We are a rehabilitation research group running hospital walking trials with people whose right leg is weakened by stroke or polio. The knee gives way when they stand on it. In swing it does not bend, and the toes drag. We need a powered walking assist for the right leg, worn from thigh to foot with its own shoe. It must sense when the foot takes weight, bend and straighten the knee in swing, and keep the knee from giving way in stance, also without power. If the supply fails in mid-swing, the leg must be slowed before it is held. The wearer must be able to free the knee by hand to sit down.

It is used indoors. We adjust and repair it ourselves between wearers, whose knees are up to 110 mm wide. Battery and gait computer sit in an existing backpack. Its 12 mm cable ends in an 8-pole plug for an M12 panel socket.

| Need | Target or limit |
|---|---|
| Volume | 30 a year |
| Mass without backpack | 3.5 kg at most |
| Reach from the leg's middle | 170 mm outward, 115 mm inward at most |
| Knee travel from straight | 95° or more |
| Held level, 65 kg wearer | calf 3 kg at 180 mm, foot 1 kg at 460 mm from the knee; a 100 kg wearer briefly |
| Swing, 65 kg wearer | 60° and back in 0.8 s |
| Stumble load | knee 80 N m, ankle 50 N m |
| A giving knee is caught within | 10° |
| Ankle | toes up 20° or more, toe drop 12° at most |
| Knee to ankle | 370 to 410 mm, steps of 15 mm or finer |
| Supply | 24 V, 5 A, 10 A for a second; 100 W drive |
| Closing gaps within reach | 25 mm for fingers (ISO 13854) |
| Parts and workshop cost | €8,000 a leg |

# The design

**What the knee has to lift**

The worst steady load is a seated wearer with the lower leg held level. The calf asks 3 × 9.81 × 0.18 = 5.3 N m and the foot 1 × 9.81 × 0.46 = 4.5 N m. For my own hardware I allow 1.3 kg at 0.15 m and 0.7 kg at 0.46 m, another 5.1 N m. That makes 14.9 N m. A 100 kg wearer asks 9.8 × 100/65 + 5.1 = 20 N m for a moment.

A sine swing of 60° and back in 0.8 s peaks at 236°/s and 32 rad/s². Leg and hardware have about 0.5 kg m², and the motor's rotor adds about 0.25 seen through the gearing, so the peak is 0.75 × 32 = 24 N m.

**Where the drive can sit**

The inward limit of 115 mm rules out a drive on both sides. The structure starts 65 mm from the leg's middle, and a 7 mm chassis, a 19 mm reducer and a 32 mm motor would end at 123 mm. So drive, lock and electronics go outside, and the inner knee is a plain hinge. An aluminium box band round the front of the thigh ties the inner upright to the outer one.

A screw actuator along the thigh is the first alternative. Over 110° of travel its crank arm falls to cos 55° = 0.57 of its length at both ends, and the straight knee is where the seated wearer needs the most torque. A rotary drive keeps its torque.

A flat 45 mm brushless motor gives 0.2 N m from 24 V and 100 W. At 75% efficiency I need 15/(0.2 × 0.75) = 100:1. I use a flat 50:1 strain-wave unit and a 2:1 toothed belt, 18 to 36 teeth. At 5000 rpm the knee turns at 300°/s. A 100:1 unit with the motor on the knee axis would save the belt, but I need the end of that axis: a magnet for the knee angle sits there, and the lead to the ankle crosses there, where it only twists. The unit's crossed-roller bearing carries the shank. At the 32 N m peak the motor gives 0.43 N m, about twice its rating, so only for a second.

**Holding a knee without power**

A brake on the motor would send the stumble's 80 N m through a reducer that I size for 32. The lock therefore acts directly on the shank arm. A pawl drops into a hardened ratchet sector with holding faces every 7.5°, from straight to 105°. At the 54 mm root radius the load is 80/0.054 = 1480 N. The faces are undercut 5°, so load draws the pawl in, and the knee can still straighten. Two dowels, 69 mm apart, carry the load from the sector into the arm. In round holes some pairs would need fitting by hand, so the lower dowel sits in a slot 0.4 mm longer than it is wide. The upper one, 50.2 mm from the knee axis, may then take the whole load: 80/0.0502 = 1590 N, or 127 MPa in shear.

With the knee straight, two toggle links pass 4° over centre and hold the pawl; in the other teeth the undercut and a light spring keep it in. The spring (0.107 N/mm × 17 mm = 1.8 N) sets the links, and a 12 V solenoid with 10 mm stroke breaks them. Power loss therefore means locked. A hand lever behind the thigh box pushes the same links, and a ball detent keeps it down, so both hands are free for sitting. Forgotten there, it would let the knee give way when the wearer next stands up, so the shank must trip it back once the knee has straightened a few degrees, and no sooner, since drawing a loaded pawl out of its undercut already straightens the knee slightly; that trip has to be worked out before release.

Dropping the pawl into a fast knee would shock everything. On a stop, the driver first shorts the motor to brake it, while a 6800 µF capacitor holds the solenoid. From 21 to 12 V it gives about 1 J against some 7 W, or 0.14 s. I estimate 0.12 s for the braking; both need a test.

**A frame for thirty legs a year**

Carbon laminate would be the light choice for uprights, struts and cuff, but each shape needs its own mould and hand lay-up. With €8,000 a leg I take aluminium instead: laser-cut sheet for the uprights and foot plate, bought box section for struts and thigh band, and milled 7075 only for chassis, shank arm, inner leaf and ankle yokes. The inner leaf's pocket faces the wearer, so the mill also breaks its rim by 0.5 mm. Covers and cuff shells are PA12 sintered from powder, with walls of about 2 mm on the covers. That needs no moulds and allows bosses, clips and ducts inside. This decision costs mass.

The struts are 42 × 12 × 1.2 mm tube, stepped 17 mm inward toward the ankle. For length I consider a stepless clamp. At the shortest setting, 360 mm, the lock's load puts 80/0.36 × 0.272 = 60 N m on the joint, or 2.0 kN on each of two screws 30 mm apart. At a friction of 0.15 a clamp would need 13 kN a screw, too much for an M5. So two countersunk M5 screws centre in a 4 mm plate bonded on the strut, with holes every 10 mm from 360 to 420 mm. The tube sees 57 N m at its lower screw: 57,000/1060 mm³ = 54 MPa. The outer upright sees about 100 MPa at its lower cuff screws if it takes all 80 N m.

**Ankle and shoe**

The foot and shoe need about 0.8 N m to keep the toes up. A torsion spring of 2.8 mm wire gives 30 N mm per degree. Wound 76° as drawn, with the toes 6° down, it gives 2.3 N m, and still 1.4 N m at the toes-up stop. A motor here would add mass at the worst radius. A 12 mm post, 26 mm from the axis, runs between two adjustable stop screws. At the toes-up stop the lever is 26 × cos 25° = 23.6 mm, so if one side takes the whole 50 N m, the post sees 2120 N.

The foot plate stops at the ball, so the toes can bend. Force-sensing resistors at heel and forefoot report weight.

**Leads, assembly and service**

Two boards sit in the thigh box: one drives motor and solenoid, the other reads sensors and talks to the backpack, whose plug fits the 8-pole M12 socket on top of the box. Their leads enter the knee pod through a 22 × 11 mm duct. The ankle lead runs on inside the outer strut, in a wave that pays out when the strut is lengthened.

Ankles and struts are built on the bench. Arm, sector and reducer form a second unit, which is bolted to the chassis. The lock links go in next and are closed by the upright. Then come fairing, pod base, release lever, motor and belt, sensors, outer strut and cover, followed by cuff, shoe, inner side and box. The shoe comes off by six screws through its heel sole, and the insole lifts out to reach the sensors.

**Check against the brief**

- Mass: missed. I add up thigh 1.9, lock 0.1, shank 1.3 and foot 0.7 kg, about 4.0 kg against 3.5. Carbon uprights, struts and cuff could save part of the 0.5 kg, but need moulds. Question to the research group: can the trials bear 4.0 kg, or shall I cost the carbon?
- Reach: met, 154 mm outward at the knee cover and 100 mm inward at the cuff screws. The clear width at the knee is 127 mm, pad included, for 110 mm knees.
- Knee travel: met, 110°.
- Held level: to be tested. 14.9 of 15 N m leaves almost nothing, and my hardware's share is an estimate. The motor also works under a plastic cover, which lowers the torque it can hold. Its heat has to be worked out before release; if it gets too hot, it needs a path for the heat or a larger size. The 100 kg wearer's 20 N m is under the peak, for short moments only.
- Swing: 24 of 32 N m and 236 of 300°/s; to be tested.
- Stumble loads: strut and upright have margin by these sums, with 54 MPa against a yield of about 170 in 6063-T6, and 100 MPa against about 240 in 6061-T6. The whole path, with pawl, pivots and ankle posts, is to be tested, and every lock proof-loaded.
- Catch: met up to 105° once the pawl is down, at 7.5° plus 0.5° of play. The time the pawl takes to drop adds to that, and is to be tested. Above 105° only the end stop remains. Missed with the hand lever left down: nothing then catches the knee until the shank's trip is worked out.
- Ankle: met, 25° up and 10° down.
- Length: met, 360 to 420 mm in 10 mm steps.
- Supply: missed at full torque and full speed together. 0.2 N m at 5000 rpm is 105 W at the shaft, or 4.4 A before the motor's losses. With them it is 0.2 × 607/24 = 5.1 A, from the idle speed of 5800 rpm, and solenoid and boards add about 0.4 A. That is over the 5 A, so full torque at full speed has to stay brief. The 0.43 N m peak would take 10.9 A at full voltage, over the 10 A too. The driver must limit its supply current, and that limit has to be set before release. The draw at peak torque is then to be tested against the 10 A.
- Finger gaps: missed at the hand lever, which closes on the edge of the knee cover, though only by the wearer's own hand. Coming back up, it closes on the thigh box too, and there the shank's trip will drive it. Before release, lever, stop, cover and box must be changed until 25 mm stay open on both sides of its handle, with the narrow gaps near its pivot and the belt kept out of reach. The model has none of this yet: its lever still lacks the shank's trip and still closes on cover and box. From chassis to shin band 25 mm are left, with no slack; to be gauged on the first leg.
- Volume and cost: not costed. Printed covers, cut sheet and bought box section serve both, but the parts list must still be priced against the €8,000.

Other weak spots: I estimate the ankle spring's fatigue margin at only 1.15, so it needs a life test. The rims of the inner leaf's grooves are left sharp and must be filed. The ankles have overlapping covers but no seals, which suits indoor use only.

design.py (build123d, millimetres) builds the pieces and their assembly, and ends with product, the parts list, where each made piece names the folder of its shop programs. Its other words: bodies: what moves as one, the first standing still; joins: how the copies of a body hold; joints: a tree, each at 0 in the pose drawn; stops: copies that meet at the end of a range; loops: pins that close a linkage; couples: gears, screws, belts and cables; followers: pushed along until they touch; springs: their two ends; cables: drawn only; order: each copy with the way it comes from, and how far; show: about six seconds of the product at work; stands: false if it is held, hung or bolted down; mounted: what a wall, door or bench holds; along: threaded on before the wire is fixed; yearly: how many are made in a year; spec: the ratings, loads, sizes and flows of such a product; drives: what moves each axis; tools: tool points with their payload; unit: two parts of one bought reducer or screw. Part 1 of 4:

FILE: design.py
"""Powered walking assist for the right leg: thigh cuff, driven and locking knee, sprung ankles, sensing shoe.

X is forward, Y toward the other leg, Z up. Side pieces are drawn as seen from outside the leg: X forward, Y up, Z outward.
A size named ..._AT is a level: the distance of a piece's leg-side face from the middle of the leg. Angles run clockwise from up.
"""

import functools
import math
from bisect import bisect
from itertools import accumulate, zip_longest

from build123d import *


# Skeleton
ANKLE_HEIGHT = 100
SHANK = 410  # knee to ankle
SHORTER, LONGER, LENGTH_STEP = 50, 10, 10  # the struts slide to 360..420
LEAN = 6  # the leg leans back from the ankle
KNEE_RANGE, TOES_UP, TOES_DOWN = 110, 25, 10
OUTER, INNER = -1, 1  # sides of the leg
WALL = 2  # covers
CLEAR = {2: 2.4, 2.5: 2.9, 3: 3.4, 4: 4.5, 5: 5.5}  # ISO 273 clearance holes
PITCH = {2: 0.4, 2.5: 0.45, 3: 0.5, 4: 0.7, 5: 0.8}
INSERT_HOLE, INSERT_LENGTH, SHORT_INSERT = {3: 4, 4: 5.6}, {3: 4, 4: 7.9}, 4.7  # heat-set inserts; the cuff takes short M4 ones
PRESS, SHAFT_FIT = 0.02, 0.009  # interference of dowels and bushes, and of bearings on their shaft (m5)
LINK_T = 8.8  # shank arm, inner leaf and ankle yokes

# Knee drive
CHASSIS_AT, CHASSIS_T, CHASSIS_R, CHASSIS_FLOOR = 65, 7, 37, 2.5
REDUCER_AT = CHASSIS_AT + CHASSIS_T
REDUCER_RATIO, REDUCER_SCREWS = 50, 12  # flat strain wave unit, size 20
SPLINE_D, SPLINE_BORE, SPLINE_T, SPLINE_CIRCLE = 69, 54, 10, 61
RING_D, RING_PILOT, RING_T, RING_CIRCLE, CUP_BORE = 90, 74, 9, 84, 50
PILOT_H = 1.5
RING_AT = REDUCER_AT + SPLINE_T
ARM_AT, ARM_R = RING_AT - LINK_T, 59
CAP_AT, CAP_T, CAP_D, CAP_HUB_D, CAP_HUB_H = RING_AT + RING_T, 3.5, 93, 22, 4
CAP_RELIEF_D, CAP_RELIEF = 72, 1  # room for the flexspline's diaphragm to work
BEARING_BORE, BEARING_D, BEARING_W, BEARING_RELIEF, BEARING_FLOAT = 8, 16, 5, 13, 0.3  # 688, sealed; the outer rings slide in H7 seats
SHAFT_AT = REDUCER_AT + PILOT_H - BEARING_W
WAVE_AT, WAVE_W, WAVE_BORE, WAVE_PLAY, COLLAR_D = 74.5, 8, 10, 0.02, 13
KEY_W, KEY_L, KEY_DEPTH = 3, 6, 1.8  # DIN 6885 A
PULLEY_AT, PULLEY_W, PULLEY_FLANGE, SHAFT_FLAT = 99, 8, 0.5, 0.5
BELT_PITCH, BELT_W, BELT_T, PITCH_LINE = 3, 6, 1.2, 0.38  # HTD 3M
LARGE_TEETH, SMALL_TEETH, GROOVE_W, GROOVE_DEPTH, TIP_R = 36, 18, 1.9, 1.25, 0.2
MOTOR_XY, MOTOR_D, MOTOR_L, MOTOR_SHAFT, MOTOR_CIRCLE, TENSION = (0, 64), 43, 32, 4, 22, 1
MOTOR_PLATE_AT, MOTOR_PLATE_T, SLIDE_T, SLIDE_SCREWS = 108.5, 3, 2, [(-26, 54), (26, 54)]
UPRIGHT_AT, UPRIGHT_T, UPRIGHT_W, UPRIGHT_TOP, UPRIGHT_CORNER = 88, 4, 40, 227, 8
POSTS, POST_D = [(-28, 100), (41, 52), (10, 98)], 13  # the first two also carry the motor plate
SPACER_D, SPACER_BORE, SPACER_PILOT_D, SPACER_PILOT_L = 10, 5.3, 7, 2
POST_THREAD, SPLINE_HEADS, KNEE_PAD = 13.5, (6, 3.3), (70, 3)
STOP_R, STOP_ANGLE, STOP_SLOT_W, STOP_SLOT_FLOOR = 51, -44.5, 10.4, 2  # the arm's pin runs in a blind groove of the chassis, which the arm always covers
STOP_PIN_D, STOP_PIN_L, STOP_HEAD, STOP_PAD = 8, 6.5, (9, 3.7), (10, 6, 2)  # the pad gives 0.5, then the head takes the load
CHASSIS_FOOT, CHASSIS_HEEL = 11, 25.5  # they leave a finger's 25 to the shin band, straight and fully bent
ARM_POCKET = (51.5, 9, -8, 100)  # radius, width, from and to

# Knee lock
LOCK_AT, LOCK_T = RING_AT + 0.1, 5.6
TOOTH_ANGLE, TOOTH_R, TOOTH_UNDERCUT, TOOTH_PLAY = -22, 54, 5, 0.5  # undercut: the load draws the pawl in
TEETH, TOOTH_PITCH, TOOTH_LAND, GULLET_R, NOSE_DEPTH, NOSE_SLOPE = 14, 7.5, 1, 1.1, 2, 35
SECTOR_BORE_R, SECTOR_R, SECTOR_SPAN, SECTOR_HOLES_R = 45.6, 58, 118, 50.2
SECTOR_SCREWS, SECTOR_DOWELS, SECTOR_SLOT = (-69, -102, -134), (-34.5, -121), 0.4
PAWL_PIVOT, PAWL_PIN, CRANK_PIVOT = (21, 68), (-13, 63.5), (-13, 99)
CRANK_L, OVER_CENTRE = 15, 4
PIVOT_D, TOGGLE_PIN_D, RUNNING = 6, 5, 0.05
TOGGLE_AT, TOGGLE_T = 76.9, 5
STROKE, SOLENOID_UP, SOLENOID_SIZE, SOLENOID_PITCH, SOLENOID_SUNK, PLUNGER_D = 10, 85.5, (32, 18, 16), 18, 1, 7
FORK_BACK, FORK_FRONT, FORK_H, FORK_T = 6, 11, 15, 9
LOCK_SPRING_D, LOCK_SPRING_WIRE, LOCK_SPRING_COILS, LOCK_SPRING_FITTED, LOCK_SPRING_FREE = 8.4, 0.5, 12, 22, 39
SWITCH_SIZE, SWITCH_AT, FORK_MAGNET, FORK_MAGNET_XY, MAGNET_PRESS = (6, 12, 3), 106, (5, 2), (7, -3.5), 0.1
SWITCH_STROKES = (3, 13.2)  # each is on within 3.8 of its stroke: the first while the pawl lies in any tooth (0 to 6.1), the second once it clears the tips (8.9)
LEVER_AT, LEVER_T, LEVER_L, LEVER_W, LEVER_ANGLE, LEVER_SWING = 102.2, 6, 51, 10, -56, 32  # hand release, on the rear motor spacer
LEVER_HUB_R, LEVER_PLAY, LEVER_NOSE, LEVER_NOSE_R, LEVER_STOP_D = 7.5, 0.1, (20, 175.5), 6, 5  # nose: reach and angle
DETENT_R, DETENT_ANGLE, DETENT_DEPTH, NOTCH_R, BALL_D = 17, -134, 0.7, 2.2, 4
DETENT_SPRING_D, DETENT_SPRING_WIRE, DETENT_SPRING_COILS, DETENT_SPRING_FITTED, DETENT_SPRING_FREE = 4, 0.6, 11, 13, 17

# Angle sensors of knee and ankle
SENSOR_SIZE, SENSOR_CORNER, SENSOR_OFFSET, SENSOR_PLUG_X, SENSOR_HOLES = (42, 26, 1), 4, -2.5, -12, [(-16, -11), (16, -11)]
MAGNET_D, MAGNET_H = 6, 2.5  # magnetised across their diameter
MAGNET_ARM_ANGLE, MAGNET_ARM_R, MAGNET_ARM_PITCH, MAGNET_ARM_FOOT, MAGNET_ARM_TOP = 155, 31, 18, 3.5, 113.7
KNEE_SENSOR_AT, ANKLE_SENSOR_LIFT = 114.5, 16
LEAD_D, LEAD_R, GUIDE_FOOT, GUIDE_TOP = 2.5, 34.5, 3, 132  # the shank lead crosses the knee on its axis

# Knee pod. Rows: height over the knee axis, half width, crown. Section, in shares of these: skirt, blend, bevel, blend, face
RIM_AT, POD_X = 102, -3
POD_ROWS = [(-70, 46, 15), (-50, 55, 28), (-25, 65, 41), (0, 72, 49), (30, 76, 52), (58, 76, 52), (82, 74, 50), (110, 71, 45)]
POD_SECTION = [(1, 0), (0.97, 0.28), (0.945, 0.5), (0.925, 0.61), (0.89, 0.69), (0.81, 0.81), (0.72, 0.905), (0.63, 0.955), (0.5, 0.98), (0.25, 0.996)]
POD_ENDS = 10, 19  # edge radii below and above
BASE_AT, BASE_RING_T, BASE_RING_W, BASE_WALL_FOOT, BASE_STEP = 73.7, 2.5, 9, -52, (74, 88)
DECK_T, DECK_R, FENCE_T = 1.5, 40, 1.5
SHROUD_R, SHROUD_AT, BULKHEAD_X, BULKHEAD_TOP = 60, 82.6, -24.5, 90.5  # inner faces; the bulkhead stays a finger's 25 from the fully bent fairing
CLIP_XY, CLIP_PITCH, CLIP_H, GUARD_R, GUARD_AT = (-49, 65), 4, 9, 23.5, 123
BASE_SCREWS, COVER_SCREWS = [(30, 99.5), (55, 66), (55, 22), (-19, 62)], [(-66, 80), (-67, 14), (62, 42)]
FAIRING_OUTLINE = [(-55, -64), (-53, -104), (-44, -138), (-34, -143), (-14, -130), (8, -111), (27, -88), (46, -64)]
FAIRING_TOP, FAIRING_CREASE, FAIRING_SLOPE = 97, -92, 10
FAIRING_SCREWS, FAIRING_CORNER, FAIRING_RIB = [(15, -67), (31, -67), (15, -86)], (27, 12.5), -85

# Thigh box
BOX_XY, BOX_SIZE, BOX_CORNER, BOX_BEVEL = (6, 153), (106, 78), 12, 4
BOX_AT, BOX_BACK, BOX_SEAM, BOX_FRONT = UPRIGHT_AT + UPRIGHT_T, 112, 138, 148
HUMP_XY, HUMP_SIZE = (-7, -6), (90, 66)  # from the middle of the box
FACE_SIZE, FACE_CORNER, FACE_T, FACE_SUNK = (92, 68), 7, 2.6, 0.8
HOOKS, HOOK_SIZE, HOOK_BARB = (87, 26), (1, 7, 9), 0.4  # of the face
BOX_FLOOR, BOX_FLOOR_FOOT, KEY_HOLE = 4, 131, 4.5
RESERVOIR_XY, RESERVOIR_AT, RESERVOIR_SIZE, RESERVOIR_SLIDE, RESERVOIR_PLUG = (31, 120), 102.6, (18, 35.5), 13, -20.5  # capacitor in the hump
BOX_SCREWS, BOX_MOUNTS = (82, 54), [(x, y) for x in (-11, 11) for y in (138, 162)]
BOARD_SIZE, BOARD_CORNER, BOARD_HOLES, DRIVER_AT, BOARD_GAP = (72, 68, 1.6), 3, (63, 59), 118, 14
SOCKET_X, SOCKET_AT, SOCKET_D, PLUG_SIZE = 26, 102.5, 12, (18, 38)
PLUG_GUARD = (7, 4, 20)  # shoulder in front of the plug: width at its foot and its top, and height
DUCT_X, DUCT_W, DUCT_AT, DUCT_T, LEADS_AT = -6, 22, 94, 11, 96.5  # passes the motor's plug
DRIVER_PLUGS, POWER_PLUG_DEPTH = {"supply": 15, "motor": -1, "lock": -16.5}, 9  # along the boards' rear edges
CONTROL_PLUGS = {"pack": 19, "encoder": 6, "knee": -7, "shank": -18.5}

# Thigh cuff: a cone that leans back so that its front stands upright. Edges: degrees from the front, height along the cone
CUFF_XYZ, CUFF_R, CUFF_TAPER = (20, 3, 60), 72, 4.8
SHELL_T, SHELL_FOOT, SHELL_TOP, SHELL_SPAN, LINING_T, LINING_EDGE = 2.5, 56, 187, 119, 4, 12
ARCH_T = 8.5
ARCH_TOP = [(83, -12), (82, 30), (78, 66), (69, 95), (57, 122), (42, 148), (28, 169), (14, 181), (0, 185)]
ARCH_FOOT = [(67, -12), (63, 10), (57, 28), (50, 43), (42, 58), (32, 73), (22, 85), (11, 93), (0, 96)]
ARCH_HOLLOW = [(71, 66), (63, 92), (52, 117), (38, 142), (25, 162), (12, 173), (0, 176)], [(50, 66), (44, 72), (37, 81), (29, 89), (20, 97), (10, 103), (0, 105)]
CUFF_SCREWS = [(x, y) for x in (-10, 10) for y in (128, 218)]
BAND_X, BAND_UP, BAND_W, BAND_T, BAND_WALL, BAND_CORNER = 9, 188, 40, 8, 1.4, 2  # under the arch, from upright to upright
PLUG_X, BAND_PLUG, BAND_SCREW_PITCH, BOND = -5.5, (28, 36, 5), (16, 26), 0.1
STRAP_HEIGHTS, STRAP_W, STRAP_T, STRAP_ROOT, STRAP_RIVETS, BUCKLE_ANGLE, BUCKLE_RIVETS = (92, 162), 20, 2.5, 113, 9, 223, 32
JOGGLE_UP, JOGGLE_ANGLE, JOGGLE_R = 40, 20, 6  # inner upright
UPRIGHT_LOBE = [(50, 18), (50, 36)]  # between the arch and the shin band

# Shin band. Edges: degrees from the front, height over the knee axis
SHIN_X, SHIN_R, SHIN_T, SHIN_LINER_T, SHIN_LINER_RIM, SHIN_LUG_T = -12, 83, 7, 4, 4, 10.5
SHIN_TOP = [(51, -14), (45, -16), (37, -26), (26, -37), (13, -43), (0, -45)]
SHIN_FOOT = [(51, -62), (45, -68), (37, -80), (26, -91), (13, -97), (0, -99)]
SHIN_SCREWS = [(44, -26), (35, -38), (24, -47)]

# Struts
STRUT_X, STRUT_W, STRUT_T, STRUT_WALL, STRUT_CORNER = -18, 42, 12, 1.2, 3
STRUT_TOP, STRUT_FOOT, STRUT_FOOT_STRAIGHT, STRUT_BEND_R = 295, 44, 40, 160  # over the ankle axis
STRUT_BEND, STRUT_SCREW_EDGE, LENGTH_SCREW_PITCH, YOKE_SCREW_PITCH = 15, 8, 30, 20
LENGTH_PLATE = (32, 46, 4)  # seats the cones of the length screws
TONGUE_W, TONGUE_CHAMFER, TONGUE_GRIP, GROOVES = 39, 1.6, 55, (21, 10, 6.5)  # cable grooves: pitch, width, depth
LEAD_GROOVE_FROM = -48  # the shank lead passes under the shroud in the arm's front groove
LEAD_WAVE = 15  # its slack swings so far to each side in the strut

# Hinges
PIN_D, PIN_PLAY, END_FLOAT, SPIGOT_PLAY = 12, 0.03, 0.1, 0.02
HEX, HEX_PLAY, SPIGOT_L = 7, 0.05, 3.8  # pins and posts stand in hexagon holes
BUSH_D, BUSH_L, BUSH_FLANGE_D, BUSH_FLANGE_T, WASHER_D, WASHER_T = 14, 9, 20, 1, 20, 1
LEAF_POCKET = [(-11, -14), (10, -14), (21, 0), (37, -15), (13, -46), (-26, -46)]
LEAF_HEAD_R, HINGE_CAP_D, HINGE_CAP_H, HINGE_PIN_HEAD, PIN_THREAD = 17, 26, 5.5, (20, 2), 11.5

# Ankles
BRACKET_AT, BRACKET_T, BRACKET_BEND_R, BRACKET_X, FLANGE_EDGE = 52, 4, 5, (-34, 80), 12
BRACKET_WINDOW, WINDOW_EDGE, FLANGE_SCREWS = (-4, 42), 28, [(-16, 23), (19, 20), (64, 26)]
YOKE_AT, YOKE_W, YOKE_FOOT, YOKE_NECK = BRACKET_AT + BRACKET_T + WASHER_T, 52, -16, 39
ARBOR, ARBOR_FLANGE = (22, 13.6), (29, 0.8)  # the flange keeps the spring on
STOP_POST_R, STOP_POST_L, STOP_WINDOW, STOP_SCREW_UP, BRACKET_TOP = 26, 14.5, (14, 5), 24.6, 37  # window: width, spare angle
ANCHOR_R, ANCHOR_ANGLE, ANCHOR_D, ANCHOR_H, ANCHOR_FLATS = 24, -80, 8, 15, 7
COIL_R, COIL_WIRE, COIL_PITCH, COIL_TURNS, COIL_LEG, COIL_PRELOAD, COIL_AT = 13.5, 2.8, 2.9, 4, 20, 76, 67.3
TEARDROP = [(-40, 92), (-28, 90), (-10, 81), (12, 63), (31, 37), (43, 8), (42, -13), (31, -31), (12, -42), (-12, -42), (-31, -31), (-42, -12), (-45, 16), (-45, 50), (-45, 76), (-44, 87)]
RIDGE = [0, 0.3, 1.5, 4, 6.5, 5.5, 2]  # its height at the first of these points, along the outer cover's front edge
# Rows: height, share of the teardrop, inset, share of the ridge; then the same for the room inside
BOSSED_ROWS = [(0, 1, 0, 0), (5, 1, 0.2, 0.2), (8, 1, 2.2, 0.65), (9.8, 0.85, 3, 1), (11.3, 0.5, 1.5, 0.9), (12.8, 0.17, 0.3, 0.8), (15.5, 0.02, 0, 0.55), (21.5, 0, 1, 0), (23.8, 0, 3, 0), (24.5, 0, 5.5, 0)]
BOSSED_ROOM = [(-1, 1, 1.8, 0), (4.4, 1, 2, 0.2), (6.7, 1, 3.6, 0.65), (8, 0.85, 3.8, 0.95), (9.4, 0.5, 2.4, 0.87), (11.2, 0.17, 2, 0.75), (15, 0.02, 2, 0.5), (20.5, 0, 2.9, 0), (22, 0, 4.2, 0), (22.5, 0, 6, 0)]
PLAIN_ROWS = [(0, 1, 0), (5, 1, 0.2), (8, 1, 2.2), (9.8, 0.85, 3), (11.3, 0.5, 3), (12, 0.15, 3)]
PLAIN_ROOM = [(-1, 1, 1.8), (4.4, 1, 2), (6.7, 1, 3.6), (8, 0.85, 3.8), (9.5, 0.5, 3.4), (10.2, 0.15, 3.2)]
ANKLE_COVER_AT, BOSS_R, ANKLE_CAP_D, ANKLE_CAP_T, ANKLE_CAP_SUNK, ANKLE_BACK_AT = 64, 33, 42, 3, 0.8, 47
ANKLE_SCREWS = [(-31, 12), (31, 12)]
FOOT_COVER_RIM = [(-44, -5), (-43, -91), (100, -93), (70, -50), (46, -4)]
FOOT_COVER_FACE = [(-24, -5), (-18, -82), (90, -86), (67, -51), (43, -5)]
FOOT_COVER_TOP, FOOT_COVER_R, FOOT_COVER_SCREWS = 63.5, 39, [(-14, -62), (52, -68)]
SOLE_PLUG_XY, SOLE_PLUG_AT, SOLE_PLUG_D, SOLE_PLUG_L = (5, -62), 53, 6.5, 17  # in the outer bracket's window
TROUGH_W, TROUGH_TOP, TROUGH_AT, TROUGH_LAP = 17, -72, 41.5, 10  # round the sole leads, from the plug to the shoe

# Shoe. Rows: height, heel, toe, half width toward the heel, half width toward the toe, lean toward the big toe
SOLE_T, SOLE_JOINT, SOLE_GAP, PLATE_T, INSOLE_T = 5, 126, 6, 4, 4
UPPER_T, UPPER_TOP, RAND_T, RAND_TOP, PIPING_D = 2, 114, 1.2, 30, 3.6
SHOE_FULLNESS = 2.7
SHOE_ROWS = [(2, -64, 187, 31, 55, 0), (20, -68, 191, 33, 57, 0), (34, -70, 190, 35, 56, 1), (46, -70, 180, 35, 53, 2), (56, -70, 158, 35, 49, 4),
             (72, -69, 122, 35, 45, 6), (88, -66, 88, 35, 42, 7), (102, -64, 62, 35, 39, 6), (118, -64, 47, 35, 38, 4)]
PIPING_TURN = (7, 40)  # how far round from the toe it lies, at the sole and at the instep
SOLE_SENSORS, SOLE_SENSOR_D, SOLE_SENSOR_T = [(-36, 0), (100, 0)], 26, 0.5
SENSOR_TAIL, RESISTOR_X, RESISTOR_SIZE = (26, 8), 17, (1.6, 3.2, 0.55)
SOCK_T, COUNTER_T, COUNTER_SIDE, LEAD_SLOT = 1, 1.6, [(-75, 66), (-45, 58), (-18, 30)], (24, 7)
ZIP_FOOT, ZIP_TURN, ZIP_T = 46, 7, 1  # hidden by the inner piping


def sin(angle):
    return math.sin(math.radians(angle))


def cos(angle):
    return math.cos(math.radians(angle))


def polar(radius, angle):
    return radius * sin(angle), radius * cos(angle)


def step(point, length, angle):
    return point[0] + length * sin(angle), point[1] + length * cos(angle)


def corners(size, centre=(0, 0)):
    return [(centre[0] + i * size[0] / 2, centre[1] + j * size[1] / 2) for i in (-1, 1) for j in (-1, 1)]


def circle_of(diameter, count, start=0):
    return [polar(diameter / 2, start + k * 360 / count) for k in range(count)]


def lifted(points, z):
    return [(x, y, z) for x, y in points]


def level(z):
    return Plane.XY.offset(z)


# Places that follow from the sizes
UP = (Align.CENTER, Align.CENTER, Align.MIN)
DOWN = (Align.CENTER, Align.CENTER, Align.MAX)
STOP_XY = polar(STOP_R, STOP_ANGLE)
TOOTH_XY, TOOTH_WAY = polar(TOOTH_R, TOOTH_ANGLE), TOOTH_ANGLE + TOOTH_UNDERCUT
TOGGLE_PIN = step(CRANK_PIVOT, CRANK_L, 180 + OVER_CENTRE)
SOLENOID_X = TOGGLE_PIN[0] + FORK_FRONT + LOCK_SPRING_FITTED
SOLENOID_SCREWS = [(SOLENOID_X + (SOLENOID_SIZE[0] + k * SOLENOID_PITCH) / 2, SOLENOID_UP) for k in (-1, 1)]
PLUNGER_AT = BOX_AT + SOLENOID_SIZE[2] / 2
MAGNET_XY = TOGGLE_PIN[0] + FORK_MAGNET_XY[0], SOLENOID_UP + FORK_MAGNET_XY[1]
SWITCHES = [step(MAGNET_XY, stroke, 90) for stroke in SWITCH_STROKES]
LEVER_PIVOT, DETENT_AT, BALL_R = POSTS[0], LEVER_AT + LEVER_T / 2, DETENT_R + BALL_D / 2 - DETENT_DEPTH
LEVER_STOPS = [step(step(LEVER_PIVOT, *LEVER_NOSE), LEVER_NOSE_R + LEVER_STOP_D / 2, -110),
               step(step(LEVER_PIVOT, 30, LEVER_ANGLE - LEVER_SWING), (LEVER_W + LEVER_STOP_D) / 2, LEVER_ANGLE - LEVER_SWING - 90)]
DETENT_SEAT = BALL_R + math.sqrt(BALL_D ** 2 - (DETENT_SPRING_D - 2 * DETENT_SPRING_WIRE) ** 2) / 2  # where the spring lies on the ball
DETENT = Pos(*LEVER_PIVOT) * Rot(0, 0, -DETENT_ANGLE) * Rot(-90, 0, 0)  # Z from the lever's pivot through the ball
SLIDE_AT = MOTOR_PLATE_AT + MOTOR_PLATE_T
BOARD_TOP = KNEE_SENSOR_AT + SENSOR_SIZE[2]
MOTOR_SCREWS = [step(MOTOR_XY, MOTOR_CIRCLE / 2, angle) for angle in (60, 180, 300)]
MAGNET_ARM_SCREWS = [step(polar(MAGNET_ARM_R, MAGNET_ARM_ANGLE), k * MAGNET_ARM_PITCH / 2, MAGNET_ARM_ANGLE + 90) for k in (-1, 1)]
KNEE_SENSOR_HOLES = [(-x, -y) for x, y in SENSOR_HOLES]
TOP_SCREWS = [STRUT_TOP - STRUT_SCREW_EDGE - k * LENGTH_SCREW_PITCH for k in (0, 1)]
FOOT_SCREWS = [STRUT_FOOT + STRUT_SCREW_EDGE + k * YOKE_SCREW_PITCH for k in (0, 1)]
TONGUE_HOLES = [(STRUT_X, up - SHANK) for up in range(TOP_SCREWS[1] - LONGER, TOP_SCREWS[0] + SHORTER + 1, LENGTH_STEP)]
GROOVE_FROM, TONGUE_TIP = STRUT_TOP + SHORTER + 8 - SHANK, STRUT_TOP - TONGUE_GRIP - SHANK
ARM_GROOVES = GROOVE_FROM, LEAD_GROOVE_FROM
YOKE_GROOVE, YOKE_TIP = STRUT_FOOT - 8, FOOT_SCREWS[1] + STRUT_SCREW_EDGE
STRUT_PROUD = STRUT_T - LINK_T - STRUT_WALL  # on the side away from the screws; the screwed wall lies on the tongue
LENGTH_PLATE_AT = ARM_AT - STRUT_WALL - LENGTH_PLATE[2]
STRUT_AT = YOKE_AT - STRUT_PROUD + STRUT_T / 2
STRUT_OFFSET = ARM_AT - STRUT_WALL + STRUT_T / 2 - STRUT_AT
STRUT_SLANT = (STRUT_OFFSET - 2 * STRUT_BEND_R * (1 - cos(STRUT_BEND))) / sin(STRUT_BEND)
STRUT_TOP_STRAIGHT = STRUT_TOP - STRUT_FOOT - STRUT_FOOT_STRAIGHT - 2 * STRUT_BEND_R * sin(STRUT_BEND) - STRUT_SLANT * cos(STRUT_BEND)
INNER_UPRIGHT_AT = ARM_AT - WASHER_T - UPRIGHT_T
BAND_R = UPRIGHT_AT + CUFF_XYZ[1]  # its outside
CUFF_AT = {OUTER: UPRIGHT_AT, INNER: BAND_R + CUFF_XYZ[1]}  # where the uprights lie on band and shell
BAND_SCREWS = corners(BAND_SCREW_PITCH, (PLUG_X, BAND_UP))
JOGGLE = CUFF_AT[INNER] - INNER_UPRIGHT_AT
JOGGLE_L = (JOGGLE - (2 * JOGGLE_R + UPRIGHT_T) * (1 - cos(JOGGLE_ANGLE))) / sin(JOGGLE_ANGLE)
JOGGLE_TOP = UPRIGHT_TOP - JOGGLE_UP - (2 * JOGGLE_R + UPRIGHT_T) * sin(JOGGLE_ANGLE) - JOGGLE_L * cos(JOGGLE_ANGLE)
YOKE_TOP = YOKE_AT + LINK_T
CHASSIS_LEVELS = UPRIGHT_AT - CHASSIS_AT, LOCK_AT - CHASSIS_AT, TOGGLE_AT - CHASSIS_AT - 0.2, CHASSIS_T + PILOT_H  # posts, bosses, pad, pilot
PIN_L = WASHER_T + LINK_T + BUSH_FLANGE_T + END_FLOAT
SPRING_PIN_L = PIN_L + ARBOR[1] + ARBOR_FLANGE[1]
PLATE_UP = SOLE_T + BRACKET_T
SOCK_UP = PLATE_UP + PLATE_T
INSOLE_UP = SOCK_UP + SOCK_T
CUFF = Pos(CUFF_XYZ) * Rot(0, -CUFF_TAPER, 0)  # from the knee axis
BAND = Pos(BAND_X, CUFF_XYZ[1], BAND_UP)
COIL_START = LEAN - math.degrees(math.acos((COIL_R + COIL_WIRE / 2 + PIN_D / 2) / STOP_POST_R))
COIL_END = ANCHOR_ANGLE + math.degrees(math.acos((COIL_R + COIL_WIRE / 2 + ANCHOR_D / 2) / ANCHOR_R))
COIL_SWEEP = 360 * COIL_TURNS + COIL_START - COIL_END
COIL_RISE = COIL_PITCH * COIL_SWEEP / 360
COIL_TIPS = [(*step(polar(COIL_R, COIL_START), COIL_LEG, COIL_START + 90), 0), (*step(polar(COIL_R, COIL_END), COIL_LEG, COIL_END - 90), COIL_RISE)]
SOCKET_UP = BOX_XY[1] + HUMP_XY[1] + HUMP_SIZE[1] / 2
CONTROL_AT = DRIVER_AT + BOARD_SIZE[2] + BOARD_GAP


def beside(side, point, at, inward=False):
    """The place of a piece on that side of the leg, at a point and a level, with its Z outward (or inward)."""
    return Pos(point[0], side * at, point[1]) * Rot(-90 * side * (-1 if inward else 1), 0, 0)


def flat(side, at, point=(0, 0)):
    """The place of a side piece, X forward and Y up; those of the inner side are drawn mirrored."""
    return Pos(point[0], side * at, point[1]) * Rot(90, 0, 0)


def mirrored(piece):
    with BuildPart() as part:
        add(piece.mirror(Plane.XY))
    return part.part


# Sculpted bodies
def section(x, half, high, mid):
    """The pod's outline across X at x, 2 x half wide at the height mid and high over it."""
    shares = [*POD_SECTION, (0, 1), *((-across, rise) for across, rise in POD_SECTION[::-1])]
    steps = [0, *accumulate(math.hypot(1.5 * (b[0] - a[0]), b[1] - a[1]) for a, b in zip(shares, shares[1:]))]
    points = [Vector(x, half * across, mid + high * rise) for across, rise in shares]
    return Wire([Edge.make_spline(points, parameters=steps), Edge.make_line(points[-1], points[0])])


def even(rows, count, weights=(1, 1, 1)):
    """Rows at even steps, on curves that pass through the given ones and never overshoot them."""
    steps = [math.hypot(*(w * (v - u) for w, u, v in zip(weights, a, b))) for a, b in zip(rows, rows[1:])]
    rates = [[(v - u) / h for u, v in zip(a, b)] for a, b, h in zip(rows, rows[1:], steps)]
    slopes = [rates[0], *([2 * p * q / (p + q) if p * q > 0 else 0 for p, q in zip(a, b)] for a, b in zip(rates, rates[1:])), rates[-1]]
    out = []
    for i in range(count):
        s, k = i * sum(steps) / (count - 1), 0
        while k < len(steps) - 1 and s > steps[k]:
            s, k = s - steps[k], k + 1
        t, h = s / steps[k], steps[k]
        out.append([(1 + 2 * t) * (1 - t) ** 2 * a + t * (1 - t) ** 2 * h * p + t * t * (3 - 2 * t) * b + t * t * (t - 1) * h * q
                    for a, b, p, q in zip(rows[k], rows[k + 1], slopes[k], slopes[k + 1])])
    return out


def curve(points, closed=False):
    return Edge.make_spline([Vector(p) for p in points], periodic=closed, parameters=list(range(len(points) + closed)))


def pod_rows(inset):
    """The pod's rows, drawn in by inset, with both ends rounded."""
    fine = even(POD_ROWS, 181, (1, 0, 0))

    def row(up, edge=0):
        k = min(max(bisect([r[0] for r in fine], up), 1), len(fine) - 1)
        a, b = fine[k - 1], fine[k]
        half, crown = (a[i] + (up - a[0]) * (rate := (b[i] - a[i]) / (b[0] - a[0])) - inset * math.hypot(1, rate) - edge for i in (1, 2))
        return up, half, crown

    def end(up, way, radius):
        radius = max(radius - inset, 1.5)
        return [row(up + way * (inset + radius * (1 - cos(a))), radius * (1 - sin(a))) for a in range(9, 91, 9)]

    low, high = POD_ROWS[0][0], POD_ROWS[-1][0]
    return even([*end(low, 1, POD_ENDS[0]), *(row(up) for up in range(low + 16, high - 24, 10)), *end(high, -1, POD_ENDS[1])[::-1]], 40)


@functools.cache
def pod_body(inset=0):
    """The dome; with an inset, the room in it, which reaches 1 below the rim."""
    upright, sunk = Plane((POD_X, 0, 0), x_dir=(0, 1, 0), z_dir=(0, 0, 1)), bool(inset)
    return Solid.make_loft([upright * section(up, half, crown + sunk, -sunk) for up, half, crown in pod_rows(inset)])


def pod_outline(inset):
    front, back = ([(POD_X + way * half, up) for up, half, _ in pod_rows(inset)] for way in (1, -1))
    return Face(Wire([curve(front), Edge.make_line(front[-1], back[-1]), curve(back[::-1]), Edge.make_line(back[0], front[0])]))


def cuff_radius(height):
    return CUFF_R + height * math.tan(math.radians(CUFF_TAPER))


def cuff_band(foot, top, inside, outside, start=0, arc=360):
    """A band round the cuff's cone, between two heights and two distances from the shell's inside."""
    with BuildPart() as band:
        with BuildSketch(Plane.XZ.rotated((0, 0, start))):
            Polygon(*[(max(cuff_radius(h) + off, 0), h) for h, off in ((foot, inside), (foot, outside), (top, outside), (top, inside))], align=None)
        revolve(axis=Axis.Z, revolution_arc=arc)
    return band.part


def on_cuff(angle, height, off):
    """A place on the cuff: X round it, Y along it, Z outward."""
    return Rot(0, 0, angle) * Pos(cuff_radius(height) + off, 0, height) * Rot(0, 90 + CUFF_TAPER, 0) * Rot(0, 0, 90)


def both_sides(edge, count):
    """An edge that is given from one end to the middle, as even steps from end to end."""
    line = curve([*edge, *((-angle, height) for angle, height in edge[-2::-1])])
    return [tuple(line.position_at(k / (count - 1)))[:2] for k in range(count)]


def band(top, foot, radius, thickness, soft=True, count=31):
    """A band round the leg between two edges; soft: its face is rounded like a pad."""
    sections = []
    for (a0, h0), (a1, h1) in zip(both_sides(foot, count), both_sides(top, count)):
        width = math.hypot(math.radians(a1 - a0) * radius(h0), h1 - h0)

        def spot(across, lift):
            angle, height = a0 + (a1 - a0) * across, h0 + (h1 - h0) * across
            return (radius(height) + lift) * cos(angle), (radius(height) + lift) * sin(angle), height

        back = [spot(k / 6, 0) for k in range(7)]
        if soft:
            edge = [(0, 0), (0, 0.35), (0.9 / width, 0.7), (3 / width, 0.92), (0.05 + 4.5 / width, 1), (0.33, 1)]
            face = [curve([spot(u, v * thickness) for u, v in (*edge, *((1 - u, v) for u, v in edge[::-1]))])]
        else:
            front = [spot(k / 6, thickness) for k in range(7)]
            face = [Edge.make_line(back[0], front[0]), curve(front), Edge.make_line(front[-1], back[-1])]
        sections.append(Wire([*face, curve(back[::-1])]))
    return Solid.make_loft(sections)


def teardrop(share=1, inset=0):
    """Points round the ankle cover, at a share of the way from its boss to its outline."""
    points = [Vector(p).normalized() * BOSS_R * (1 - share) + Vector(p) * share for p in TEARDROP]
    ways = [(points[(k + 1) % len(points)] - p).normalized() + (p - points[k - 1]).normalized() for k, p in enumerate(points)]
    return [p + Vector(way.Y, -way.X).normalized() * inset for p, way in zip(points, ways)]


def teardrop_wire(share, inset, z=0, ridge=0):
    steps = [0, *accumulate(math.dist(a, b) ** 0.7 for a, b in zip(TEARDROP, TEARDROP[1:] + TEARDROP[:1]))]
    return Wire([Edge.make_spline([p + Vector(0, 0, z + ridge * high) for p, high in zip_longest(teardrop(share, inset), RIDGE, fillvalue=0)], periodic=True, parameters=steps)])


def teardrop_body(rows):
    return Solid.make_loft([teardrop_wire(share, inset, z, *ridge) for z, share, inset, *ridge in even(rows, 22, (1, 14, 1))])


def shoe_point(row, turn):
    height, heel, toe, narrow, wide, lean = row
    along, across = (math.copysign(abs(v) ** (2 / SHOE_FULLNESS), v) for v in (cos(turn), sin(turn)))
    return Vector((heel + toe + (toe - heel) * along) / 2, narrow * across + ((wide - narrow) * across + lean) * (along + 1) / 2, height)


def shoe_surface(k, turn, off):
    """A point at a distance from the upper's face, level with its row k."""
    rows = shoe_rows()
    around = shoe_point(rows[k], turn + 1) - shoe_point(rows[k], turn - 1)
    normal = around.cross(shoe_point(rows[min(k + 1, len(rows) - 1)], turn) - shoe_point(rows[max(k - 1, 0)], turn)).normalized()
    way = Vector(normal.X, normal.Y)
    return shoe_point(rows[k], turn) + way * (off / way.length ** 2)


@functools.cache
def shoe_rows():
    return even(SHOE_ROWS, 20, (1, 0, 0.5))


def shoe_wire(k, off):
    turns = [t - 9 * sin(4 * t) for t in range(0, 360, 15)]
    return Wire([curve([shoe_surface(k, turn, off) for turn in turns], closed=True)])


@functools.cache
def shoe_body(off):
    return Solid.make_loft([shoe_wire(k, off) for k in range(len(shoe_rows()))])


def shoe_outline(off):
    return Face(shoe_wire(1, off).translate((0, 0, -shoe_rows()[1][0])))


# Features that many pieces share; each works on the piece that is being built
def bosses(points, diameter, foot, top):
    with Locations(*lifted(points, foot)):
        Cylinder(diameter / 2, top - foot, align=UP)


def bores(points, diameter, foot=-60, top=60):
    with Locations(*lifted(points, foot)):
        Cylinder(diameter / 2, top - foot, align=UP, mode=Mode.SUBTRACT)


def countersinks(points, size, z, way=1, sunk=0):
    """Clearance holes for ISO 10642 screws whose heads lie in the face at z, or sunk under it; way: -1 if that face looks down."""
    mouth = 1.12 * size + 0.05 + sunk
    bores(points, CLEAR[size])
    with Locations(*[Pos(x, y, z) * Rot(90 - 90 * way, 0, 0) for x, y in points]):
        Cone(CLEAR[size] / 2, mouth, mouth - CLEAR[size] / 2, align=DOWN, mode=Mode.SUBTRACT)


def insert_holes(points, size, z, way=1):
    """Holes for heat-set inserts in the face at z; way: -1 if that face looks down."""
    bores(points, INSERT_HOLE[size], *sorted((z, z - way * (INSERT_LENGTH[size] + 1))))


def hexagon_holes(points):
    with BuildSketch(level(-10)) as holes, Locations(*points):
        RegularPolygon(HEX / 2, 6, major_radius=False)
    extrude(holes.sketch, 20, mode=Mode.SUBTRACT)


def notch(x0, x1, y0, y1, z0=-200, z1=200, mode=Mode.SUBTRACT):
    with Locations((x0, y0, z0)):
        Box(x1 - x0, y1 - y0, z1 - z0, align=Align.MIN, mode=mode)


def outline(points, radii):
    """A polygon with a radius at each corner."""
    with BuildSketch() as sketch:
        Polygon(*points, align=None)
        for point, radius in zip(points, radii if isinstance(radii, list) else [radii] * len(points)):
            if radius:
                fillet(sketch.vertices().sort_by_distance((*point, 0))[0], radius)
    return sketch.sketch


def nearest(sketch, *points):
    return [sketch.vertices().sort_by_distance((*point, 0))[0] for point in points]


# Knee pod
def make_knee_cover():
    with BuildPart() as cover:
        add(pod_body())
        add(pod_body(WALL), mode=Mode.SUBTRACT)
        with BuildPart(mode=Mode.PRIVATE) as posts:
            bosses([MOTOR_XY], 2 * GUARD_R + 3, GUARD_AT - RIM_AT, 60)  # keeps the leads off the motor's rotor
            bores([MOTOR_XY], 2 * GUARD_R)
            notch(MOTOR_XY[0], 60, 0, 110)
            bosses(SLIDE_SCREWS[:1], 8, SLIDE_AT + SLIDE_T + 2.7 - RIM_AT, 60)  # passes a knock on to the screw under it
            bosses(COVER_SCREWS, 8.5, 0, 40)
            add(pod_body(WALL / 2), mode=Mode.INTERSECT)
        add(posts.part)
        insert_holes(COVER_SCREWS, 3, 0, -1)
        notch(-90, LEVER_PIVOT[0], LEVER_PIVOT[1] - LEVER_W / 2, 120, z1=LEVER_AT + LEVER_T + 0.4 - RIM_AT)  # for the release lever
    return cover.part


def lock_shroud():
    """A drum round the sector, and a bulkhead behind the pawl. The arm's disc closes them from the leg's side; its tongue and the fairing run round outside."""
    deck, edge = RIM_AT - DECK_T - BASE_AT, SHROUD_AT - BASE_AT
    with BuildPart() as shroud:
        bosses([(0, 0)], 2 * (SHROUD_R + WALL), edge, deck)
        notch(BULKHEAD_X, 90, CHASSIS_FOOT + 1.5, 90)
        notch(BULKHEAD_X - WALL, BULKHEAD_X, 0, BULKHEAD_TOP, 0, deck, Mode.ADD)
        bores([(0, 0)], 2 * SHROUD_R)
    return shroud.part


def make_pod_base():
    rim, ring, seat, duct = (at - BASE_AT for at in (RIM_AT, RIM_AT - BASE_RING_T, BOX_AT, DUCT_AT))
    top, roof, switch = POD_ROWS[-1][0], PLUNGER_AT + FORK_T / 2 + 0.5 - BASE_AT, SWITCH_AT - BASE_AT
    rear, low, high = TOGGLE_PIN[0] - FORK_BACK - 1, SOLENOID_UP - FORK_H / 2 - 2, SOLENOID_UP + FORK_H / 2 + 1.5  # the fork's room
    (post_x, post_y), bore_end = LEVER_PIVOT, DETENT_SEAT + DETENT_SPRING_FITTED
    with BuildPart() as base:
        with BuildSketch():  # wall along the front and the top; the shank swings out below and behind
            add(pod_outline(2.5))
            add(pod_outline(2.5 + WALL), mode=Mode.SUBTRACT)
            Polygon((0, BASE_WALL_FOOT), (90, BASE_WALL_FOOT), (90, top), (post_x, top), (post_x, post_y), (0, post_y), align=None, mode=Mode.INTERSECT)
        extrude(amount=ring)
        notch(-90, UPRIGHT_W / 2 + 3, top - 10, top, z1=seat + 0.3)  # for the upright
        notch(0, 90, BASE_STEP[0], top, z1=BASE_STEP[1] - BASE_AT)  # for the arch
        with BuildSketch(level(ring)):
            add(pod_outline(0.8))
            add(pod_outline(BASE_RING_W), mode=Mode.SUBTRACT)
            with Locations(*COVER_SCREWS):
                Circle(6)
            with Locations(*[(x + 4, y) for x, y in BASE_SCREWS[:3]]):  # the last stands on the deck
                SlotOverall(17, 9)
        extrude(amount=BASE_RING_T)
        with BuildSketch(level(rim)):  # deck that keeps fingers from the belt
            add(pod_outline(BASE_RING_W - 1))
            Circle(DECK_R, mode=Mode.SUBTRACT)
            Polygon((-22, 0), (-13, low), (rear, low), (rear, high + 0.5), (52, high + 0.5), (52, low), (13, low), (22, 0), align=None, mode=Mode.SUBTRACT)
        extrude(amount=-DECK_T)
        add(lock_shroud())
        with BuildSketch(level(rim)):  # lip that locates the cover
            add(pod_outline(WALL + 0.6))
            add(pod_outline(WALL + 2.2), mode=Mode.SUBTRACT)
            with Locations(*COVER_SCREWS, BASE_SCREWS[0]):
                Circle(9, mode=Mode.SUBTRACT)
        extrude(amount=1.5)
        notch(-90, DUCT_X, post_y - LEVER_W / 2, top, rim)  # the release lever lies on the deck
        bosses([LEVER_PIVOT], 2 * LEVER_HUB_R - 0.4, seat + 0.3, rim)
        bores(POSTS[:2], SPACER_D + 0.8)
        notch(DUCT_X - DUCT_W / 2, DUCT_X + DUCT_W / 2, high, top, duct)  # well in which the leads rise; the cover closes it
        notch(rear - FENCE_T, SOLENOID_X - 1, high, high + FENCE_T, seat + 0.3, rim, Mode.ADD)  # fence and hood that keep them from the fork
        notch(rear + STROKE / 2 + 2, SOLENOID_X - 1, high, high + FENCE_T, rim, switch + 1.2, Mode.ADD)
        notch(rear + STROKE + 2, SOLENOID_X - 1, low - 1, high, roof, switch + 1.2, Mode.ADD)
        bores(POSTS[2:], 11, top=seat + 3.5)
        with Locations(*lifted(SWITCHES, switch)):
            Box(SWITCH_SIZE[0] + 0.4, SWITCH_SIZE[1] + 2.4, 3, align=UP, mode=Mode.SUBTRACT)
        bosses(LEVER_STOPS, LEVER_STOP_D, rim, rim + LEVER_T)
        with Locations(Pos(0, 0, DETENT_AT - BASE_AT) * DETENT):  # housing of the lever's detent
            notch(-BALL_D, BALL_D, -BALL_D, DETENT_AT - RIM_AT, DETENT_R + 0.4, bore_end + WALL, Mode.ADD)
            bores([(0, 0)], BALL_D + 0.4, DETENT_R, bore_end)
        with Locations((*CLIP_XY, rim)):  # clip that grips the knee and shank leads
            Box(2 * CLIP_PITCH + 3, 6, CLIP_H, align=UP)
            with Locations(*[(k * CLIP_PITCH / 2, 0, CLIP_H) for k in (-1, 1)]):
                Box(LEAD_D - 0.1, 6, 4.5, align=DOWN, mode=Mode.SUBTRACT)
        bosses(BASE_SCREWS, 7.6, seat, rim)
        bores(BASE_SCREWS, CLEAR[3])
        countersinks(COVER_SCREWS, 3, ring, -1)
    return base.part


def fairing_body(inset):
    """The fairing: flat under the pod, then falling to its tip. With an inset, the room under it."""
    top, fall = FAIRING_TOP - BASE_AT - inset, Rot(FAIRING_SLOPE, 0, 0)
    (rear, up), (front, _) = FAIRING_OUTLINE[0], FAIRING_OUTLINE[-1]
    with BuildSketch() as plan:
        add(outline([(rear - 1, up + 10), *FAIRING_OUTLINE[1:-1], (front + 8, up + 10)], [0, 90, 8, 7, 90, 120, 0]))
        if inset:
            offset(amount=-inset, kind=Kind.INTERSECTION)
    with BuildPart() as body:
        for tilt, mode in ((Rot(), Mode.ADD), (fall, Mode.INTERSECT)):
            with BuildPart(mode=mode) as prism:
                extrude(plan.sketch, 2 * top)
                split(bisect_by=Plane(Pos(0, FAIRING_CREASE, top) * tilt), keep=Keep.BOTTOM)
                if not inset:
                    chamfer(prism.faces().sort_by(Axis.Z)[-1].edges().sort_by(Axis.Y)[:-1], 1.5)
        notch(-70, 70, up, 0)
    return body.part

def make_fairing():
    top, arm, (rear, up), (wide, high) = FAIRING_TOP - BASE_AT, RING_AT - BASE_AT, FAIRING_OUTLINE[0], FAIRING_CORNER
    with BuildPart() as fairing:
        add(fairing_body(0))
        with BuildPart(mode=Mode.SUBTRACT):  # two ribs are left across the room
            add(fairing_body(WALL))
            notch(-70, 70, FAIRING_RIB - WALL, FAIRING_RIB, arm + STRUT_PROUD + 0.5)
            notch(FAIRING_SCREWS[0][0] - WALL / 2, FAIRING_SCREWS[0][0] + WALL / 2, -150, FAIRING_SCREWS[0][1], arm + STRUT_PROUD + 0.5)
        notch(STRUT_X - STRUT_W / 2 - 0.5, STRUT_X + STRUT_W / 2 + 0.5, -150, 0, z1=arm + STRUT_PROUD + 0.5)
        with BuildSketch(), Locations((rear, up)):  # leaves a finger's room to the bulkhead when the knee is fully bent
            Polygon((-wide, 0), (-wide, -2 * high), (2 * wide, high), (0, high), align=None)
        extrude(amount=top, mode=Mode.SUBTRACT)
        bosses(FAIRING_SCREWS, 8, arm, top - 0.5)
        insert_holes(FAIRING_SCREWS, 3, arm, -1)
    return fairing.part


# Thigh box; all three pieces have their origin at its middle
def make_box_back():
    back, seam, (width, height) = BOX_BACK - BOX_AT, BOX_SEAM - BOX_AT, BOX_SIZE
    with BuildPart() as box:
        with BuildSketch(level(back)):
            RectangleRounded(width, height, BOX_CORNER)
        extrude(amount=seam - back)
        fillet(box.edges().group_by(Axis.Z)[0], 1.5)
        with BuildSketch(level(back + WALL)):
            RectangleRounded(width - 2 * WALL, height - 2 * WALL, BOX_CORNER - WALL)
        extrude(amount=seam, mode=Mode.SUBTRACT)
        with BuildSketch(), Locations(HUMP_XY):  # hump for the socket and the leads
            RectangleRounded(*HUMP_SIZE, BOX_CORNER - 1)
        extrude(amount=back + WALL)
        with BuildSketch(), Locations((HUMP_XY[0] + HUMP_SIZE[0] / 2, SOCKET_UP - BOX_XY[1])):
            foot, tip, high = PLUG_GUARD
            add(outline([(0, -BOX_CORNER), (0, high), (-tip, high), (-foot, 0), (-foot, -BOX_CORNER)], [0, 1.5, 1.5, 0, 0]))
        extrude(amount=back)
        with BuildSketch(level(WALL)), Locations(HUMP_XY):
            RectangleRounded(HUMP_SIZE[0] - 2 * WALL, HUMP_SIZE[1] - 2 * WALL, BOX_CORNER - 1 - WALL)
        extrude(amount=back - WALL, mode=Mode.SUBTRACT)
        with BuildSketch(level(back)), Locations((HUMP_XY[0], 0)):
            RectangleRounded(HUMP_SIZE[0] - 2 * WALL, BOX_SCREWS[1] - 9, 3)
        extrude(amount=WALL, mode=Mode.SUBTRACT)
        bosses(corners(BOX_SCREWS), 8, back + 1, seam + 2)
        insert_holes(corners(BOX_SCREWS), 3, seam + 2)
        bosses(corners(BOARD_HOLES), 7.4, back + 1, DRIVER_AT - BOX_AT)
        insert_holes(corners(BOARD_HOLES), 3, DRIVER_AT - BOX_AT)
        with Locations((-BOX_XY[0], -BOX_XY[1])):
            notch(4 - UPRIGHT_W / 2, UPRIGHT_W / 2 - 4, BOX_FLOOR_FOOT, SOCKET_UP - 1, 0, BOX_FLOOR, Mode.ADD)  # the floor is thicker where it lies on the upright
            with Locations(Pos(*RESERVOIR_XY, RESERVOIR_AT - BOX_AT) * Rot(-90, 0, 0)):  # saddle for the capacitor
                notch(-6.5, 6.5, 5.5, RESERVOIR_AT - BOX_AT - 1, 4, RESERVOIR_SIZE[1] - 4, Mode.ADD)
                bores([(0, 0)], RESERVOIR_SIZE[0] + 2 * BOND, 0, RESERVOIR_SIZE[1] + RESERVOIR_SLIDE)
        bores([(x - BOX_XY[0], y - BOX_XY[1]) for x, y in BOX_MOUNTS], CLEAR[4], top=BOX_FLOOR)
        notch(DUCT_X - BOX_XY[0] - DUCT_W / 2, DUCT_X - BOX_XY[0] + DUCT_W / 2, -height, -height / 2 + 6, DUCT_AT - BOX_AT, DUCT_AT + DUCT_T - BOX_AT)
        with Locations(Pos(SOCKET_X - BOX_XY[0], SOCKET_UP - BOX_XY[1], SOCKET_AT - BOX_AT) * Rot(-90, 0, 0)):
            bores([(0, 0)], SOCKET_D + 0.3, -WALL - 2, 1)
    return box.part


def hook_places():
    """The outer side of each hook, with X outward."""
    return [Pos(x, y) * Rot(0, 0, 180 * (x < 0)) for x, y in corners(HOOKS)]


def make_box_bezel():
    depth, (width, height) = BOX_FRONT - BOX_SEAM, BOX_SIZE
    with BuildPart() as bezel:
        with BuildSketch():
            RectangleRounded(width, height, BOX_CORNER)
        extrude(amount=depth)
        fillet(bezel.edges().group_by(Axis.Z)[-1], BOX_BEVEL)
        chamfer(bezel.edges().group_by(Axis.Z)[0], 0.4)
        with BuildSketch():
            RectangleRounded(width - 2 * WALL, height - 2 * WALL, BOX_CORNER - WALL)
        extrude(amount=depth - FACE_SUNK - WALL, mode=Mode.SUBTRACT)
        with BuildSketch(level(depth - FACE_SUNK)):
            RectangleRounded(FACE_SIZE[0] + 0.6, FACE_SIZE[1] + 0.6, FACE_CORNER + 0.3)
        extrude(amount=FACE_SUNK, mode=Mode.SUBTRACT)
        with BuildSketch(level(-2)):  # lip inside the back shell
            RectangleRounded(width - 2 * WALL - 0.6, height - 2 * WALL - 0.6, BOX_CORNER - WALL - 0.3)
            RectangleRounded(width - 3.5 * WALL, height - 3.5 * WALL, BOX_CORNER - 1.75 * WALL, mode=Mode.SUBTRACT)
        extrude(amount=depth - FACE_SUNK + 1)
        bosses(corners(BOX_SCREWS), 8.6, 2, depth - FACE_SUNK)
        bores(corners(BOX_SCREWS), CLEAR[3])
        bores(corners(BOX_SCREWS), 6.2, 6)
        for place in hook_places():  # slots and ledges for the face's hooks
            with Locations(Pos(0, 0, depth - FACE_SUNK) * place):
                notch(0.2, 2.2, -HOOK_SIZE[1] / 2 - 1, HOOK_SIZE[1] / 2 + 1, -HOOK_SIZE[2], 0, Mode.ADD)
                notch(-HOOK_SIZE[0] - HOOK_BARB - 0.6, 0.2, -HOOK_SIZE[1] / 2 - 0.4, HOOK_SIZE[1] / 2 + 0.4, -WALL, 0)
        notch(-4, 4, -height / 2, 2 - FACE_SIZE[1] / 2, depth - FACE_SUNK - 0.8)  # for a fingernail under the face
    return bezel.part


def make_box_face():
    with BuildPart() as face:
        with BuildSketch():
            RectangleRounded(*FACE_SIZE, FACE_CORNER)
        extrude(amount=FACE_T)
        fillet(face.edges().group_by(Axis.Z)[-1], 1.7)
        (thick, wide, long), tip = HOOK_SIZE, HOOK_BARB + 0.2
        for place in hook_places():  # each barb has a lead-in and a square back
            with BuildSketch(Plane(place * Rot(90, 0, 0))):
                Polygon((0, 0), (-thick, 0), (-thick, -long - 3), (-0.2, -long - 3), (tip, -long - 0.6), (tip, -long), (0, -long), align=None)
            extrude(amount=wide / 2, both=True)
    return face.part


# Thigh cuff; its pieces have their origin on the cone's axis
def make_thigh_band():
    """Carries the inner side's half of the knee's moment round the thigh to the outer upright."""
    middle, leg = BAND_R - BAND_T / 2, BAND_X + UPRIGHT_W / 2
    with BuildPart() as tube:
        with BuildLine() as path:
            Line((-leg, -middle), (0, -middle))
            ThreePointArc((0, -middle), (middle, 0), (0, middle))
            Line((0, middle), (-leg, middle))
        with BuildSketch(Plane.YZ.offset(-leg)), Locations((-middle, 0)):
            RectangleRounded(BAND_T, BAND_W, BAND_CORNER)
            RectangleRounded(BAND_T - 2 * BAND_WALL, BAND_W - 2 * BAND_WALL, BAND_CORNER - BAND_WALL, mode=Mode.SUBTRACT)
        sweep(path=path.line)
        with Locations(*[Rot(turn, 0, 0) for turn in (-90, 90)]):
            bores(corners(BAND_SCREW_PITCH, (PLUG_X - BAND_X, 0)), CLEAR[4], middle, BAND_R)
    return tube.part


def make_band_plug():
    with BuildPart() as plug:
        with BuildSketch():
            RectangleRounded(*BAND_PLUG[:2], 2)
        extrude(amount=BAND_PLUG[2])
        bores(corners(BAND_SCREW_PITCH), 4)
    return plug.part


def band_room():
    """What shell and arch leave free for the band, in their coordinates."""
    leg = BAND_X + UPRIGHT_W / 2
    with BuildPart() as room:
        Cylinder(BAND_R + BOND, BAND_W + 2 * BOND)
        notch(-BAND_R - 1, 0, -BAND_R - BOND, BAND_R + BOND, -BAND_W / 2 - BOND, BAND_W / 2 + BOND, Mode.ADD)
        notch(-2 * BAND_R, 6 - leg, BAND_T + BOND - BAND_R, BAND_R - BAND_T - BOND)
        notch(-2 * BAND_R, -leg - BOND, -2 * BAND_R, 2 * BAND_R)
    return CUFF.inverse() * BAND * room.part


def rivet_places():
    buckles = [on_cuff(BUCKLE_ANGLE, h, SHELL_T) * Pos(0, k * BUCKLE_RIVETS / 2) for h in STRAP_HEIGHTS for k in (-1, 1)]
    return buckles + [on_cuff(STRAP_ROOT, h, SHELL_T) * Pos(0, k * STRAP_RIVETS / 2) for h in STRAP_HEIGHTS for k in (-1, 1)]


def make_thigh_shell():
    with BuildPart() as shell:
        ear, edges = BUCKLE_ANGLE - 14, [SHELL_FOOT - 1, *(h + k * 23 for h in STRAP_HEIGHTS for k in (-1, 1)), SHELL_TOP + 1]
        add(cuff_band(SHELL_FOOT, SHELL_TOP, 0, SHELL_T, ear, 360 + SHELL_SPAN - ear))
        for foot, top in zip(edges[::2], edges[1::2]):  # two ears are left for the buckles
            add(cuff_band(foot, top, -2, SHELL_T + 2, ear - 2, 362 - SHELL_SPAN - ear), mode=Mode.SUBTRACT)
        with BuildSketch(Plane.YZ.offset(CUFF_R / 2)):  # window over the kneecap
            with BuildLine():
                window = Spline(*[(cuff_radius(h) * sin(angle) * 1.08, h + 3) for angle, h in both_sides(ARCH_FOOT[2:], 13)])
                Line(window @ 0, window @ 1)
            make_face()
        extrude(amount=CUFF_R, mode=Mode.SUBTRACT)
        for side, at in CUFF_AT.items():  # pads for the uprights
            with BuildPart(mode=Mode.PRIVATE) as pads:
                with Locations(*[CUFF.inverse() * beside(side, (0, up), at) for _, up in CUFF_SCREWS[:2]]):
                    Box(UPRIGHT_W - 6, 14, 24, align=DOWN)
                add(cuff_band(0, SHELL_TOP, -CUFF_R, SHELL_T / 2), mode=Mode.SUBTRACT)
            add(pads.part)
            with Locations(*[CUFF.inverse() * beside(side, point, at) for point in CUFF_SCREWS]):
                bores([(0, 0)], INSERT_HOLE[4], -24, 0)
        add(band_room(), mode=Mode.SUBTRACT)
        with Locations(*rivet_places()):
            bores([(0, 0)], 3.1, -5, 1)
            bores([(0, 0)], 6, -5, 0.5 - SHELL_T)
    return shell.part


def make_thigh_arch():
    with BuildPart() as arch:
        add(band(ARCH_TOP, ARCH_FOOT, lambda h: cuff_radius(h) + SHELL_T + BOND, ARCH_T))
        add(band(*ARCH_HOLLOW, lambda h: cuff_radius(h) + SHELL_T - 1, ARCH_T + 1 - WALL, soft=False, count=21), mode=Mode.SUBTRACT)
        add(band_room(), mode=Mode.SUBTRACT)
        with BuildSketch(Plane(CUFF.inverse() * flat(OUTER, 0))):  # the outer end passes the chassis inside the pod
            Polygon((0, 0), (70, 0), (70, 68), (43, 68), (23, 104), (0, 104), align=None)
            with Locations(SOLENOID_SCREWS[1]):  # way for the key
                Circle(KEY_HOLE / 2)
        extrude(amount=100, mode=Mode.SUBTRACT)
    return arch.part


def make_thigh_wrap():
    """Closes the cuff behind; its free edge tucks under the buckles' ears."""
    with BuildPart() as wrap:
        add(cuff_band(SHELL_FOOT + 3, SHELL_TOP, -LINING_T, 0, 90, 180))
        notch(-LINING_EDGE, 100, -100, 100)
    return wrap.part


def make_thigh_liner():
    with BuildPart() as liner:
        add(cuff_band(ARCH_FOOT[-1][1] + 6, SHELL_TOP, -LINING_T, 0, -90, 180))
        notch(-100, LINING_EDGE, -100, 100)
    return liner.part


# Shank
def make_shin_band():
    with BuildPart() as shin:
        add(band(SHIN_TOP, SHIN_FOOT, lambda h: SHIN_R, SHIN_T, count=23))
        for side in (OUTER, INNER):  # lugs against the arm and the leaf
            with BuildPart(mode=Mode.PRIVATE) as lug:
                with BuildSketch(Plane(flat(side, ARM_AT, (-SHIN_X, 0)))):
                    add(outline([(17, -54), (19, -41), (41, -17), (50, -17), (50, -54)], 4))
                extrude(amount=side * SHIN_LUG_T)
            add(lug.part)
            with Locations(flat(side, ARM_AT, (-SHIN_X, 0))):
                insert_holes(SHIN_SCREWS, 4, 0, -side)
    return shin.part


def shin_liner_edges():
    return [(a, h + SHIN_LINER_RIM) for a, h in SHIN_TOP[2:]], [(a, h + 2) for a, h in SHIN_FOOT[2:]]


def make_shin_liner():
    with BuildPart() as liner:
        add(band(*shin_liner_edges(), lambda h: SHIN_R - SHIN_LINER_T, SHIN_LINER_T, soft=False, count=15))
    return liner.part
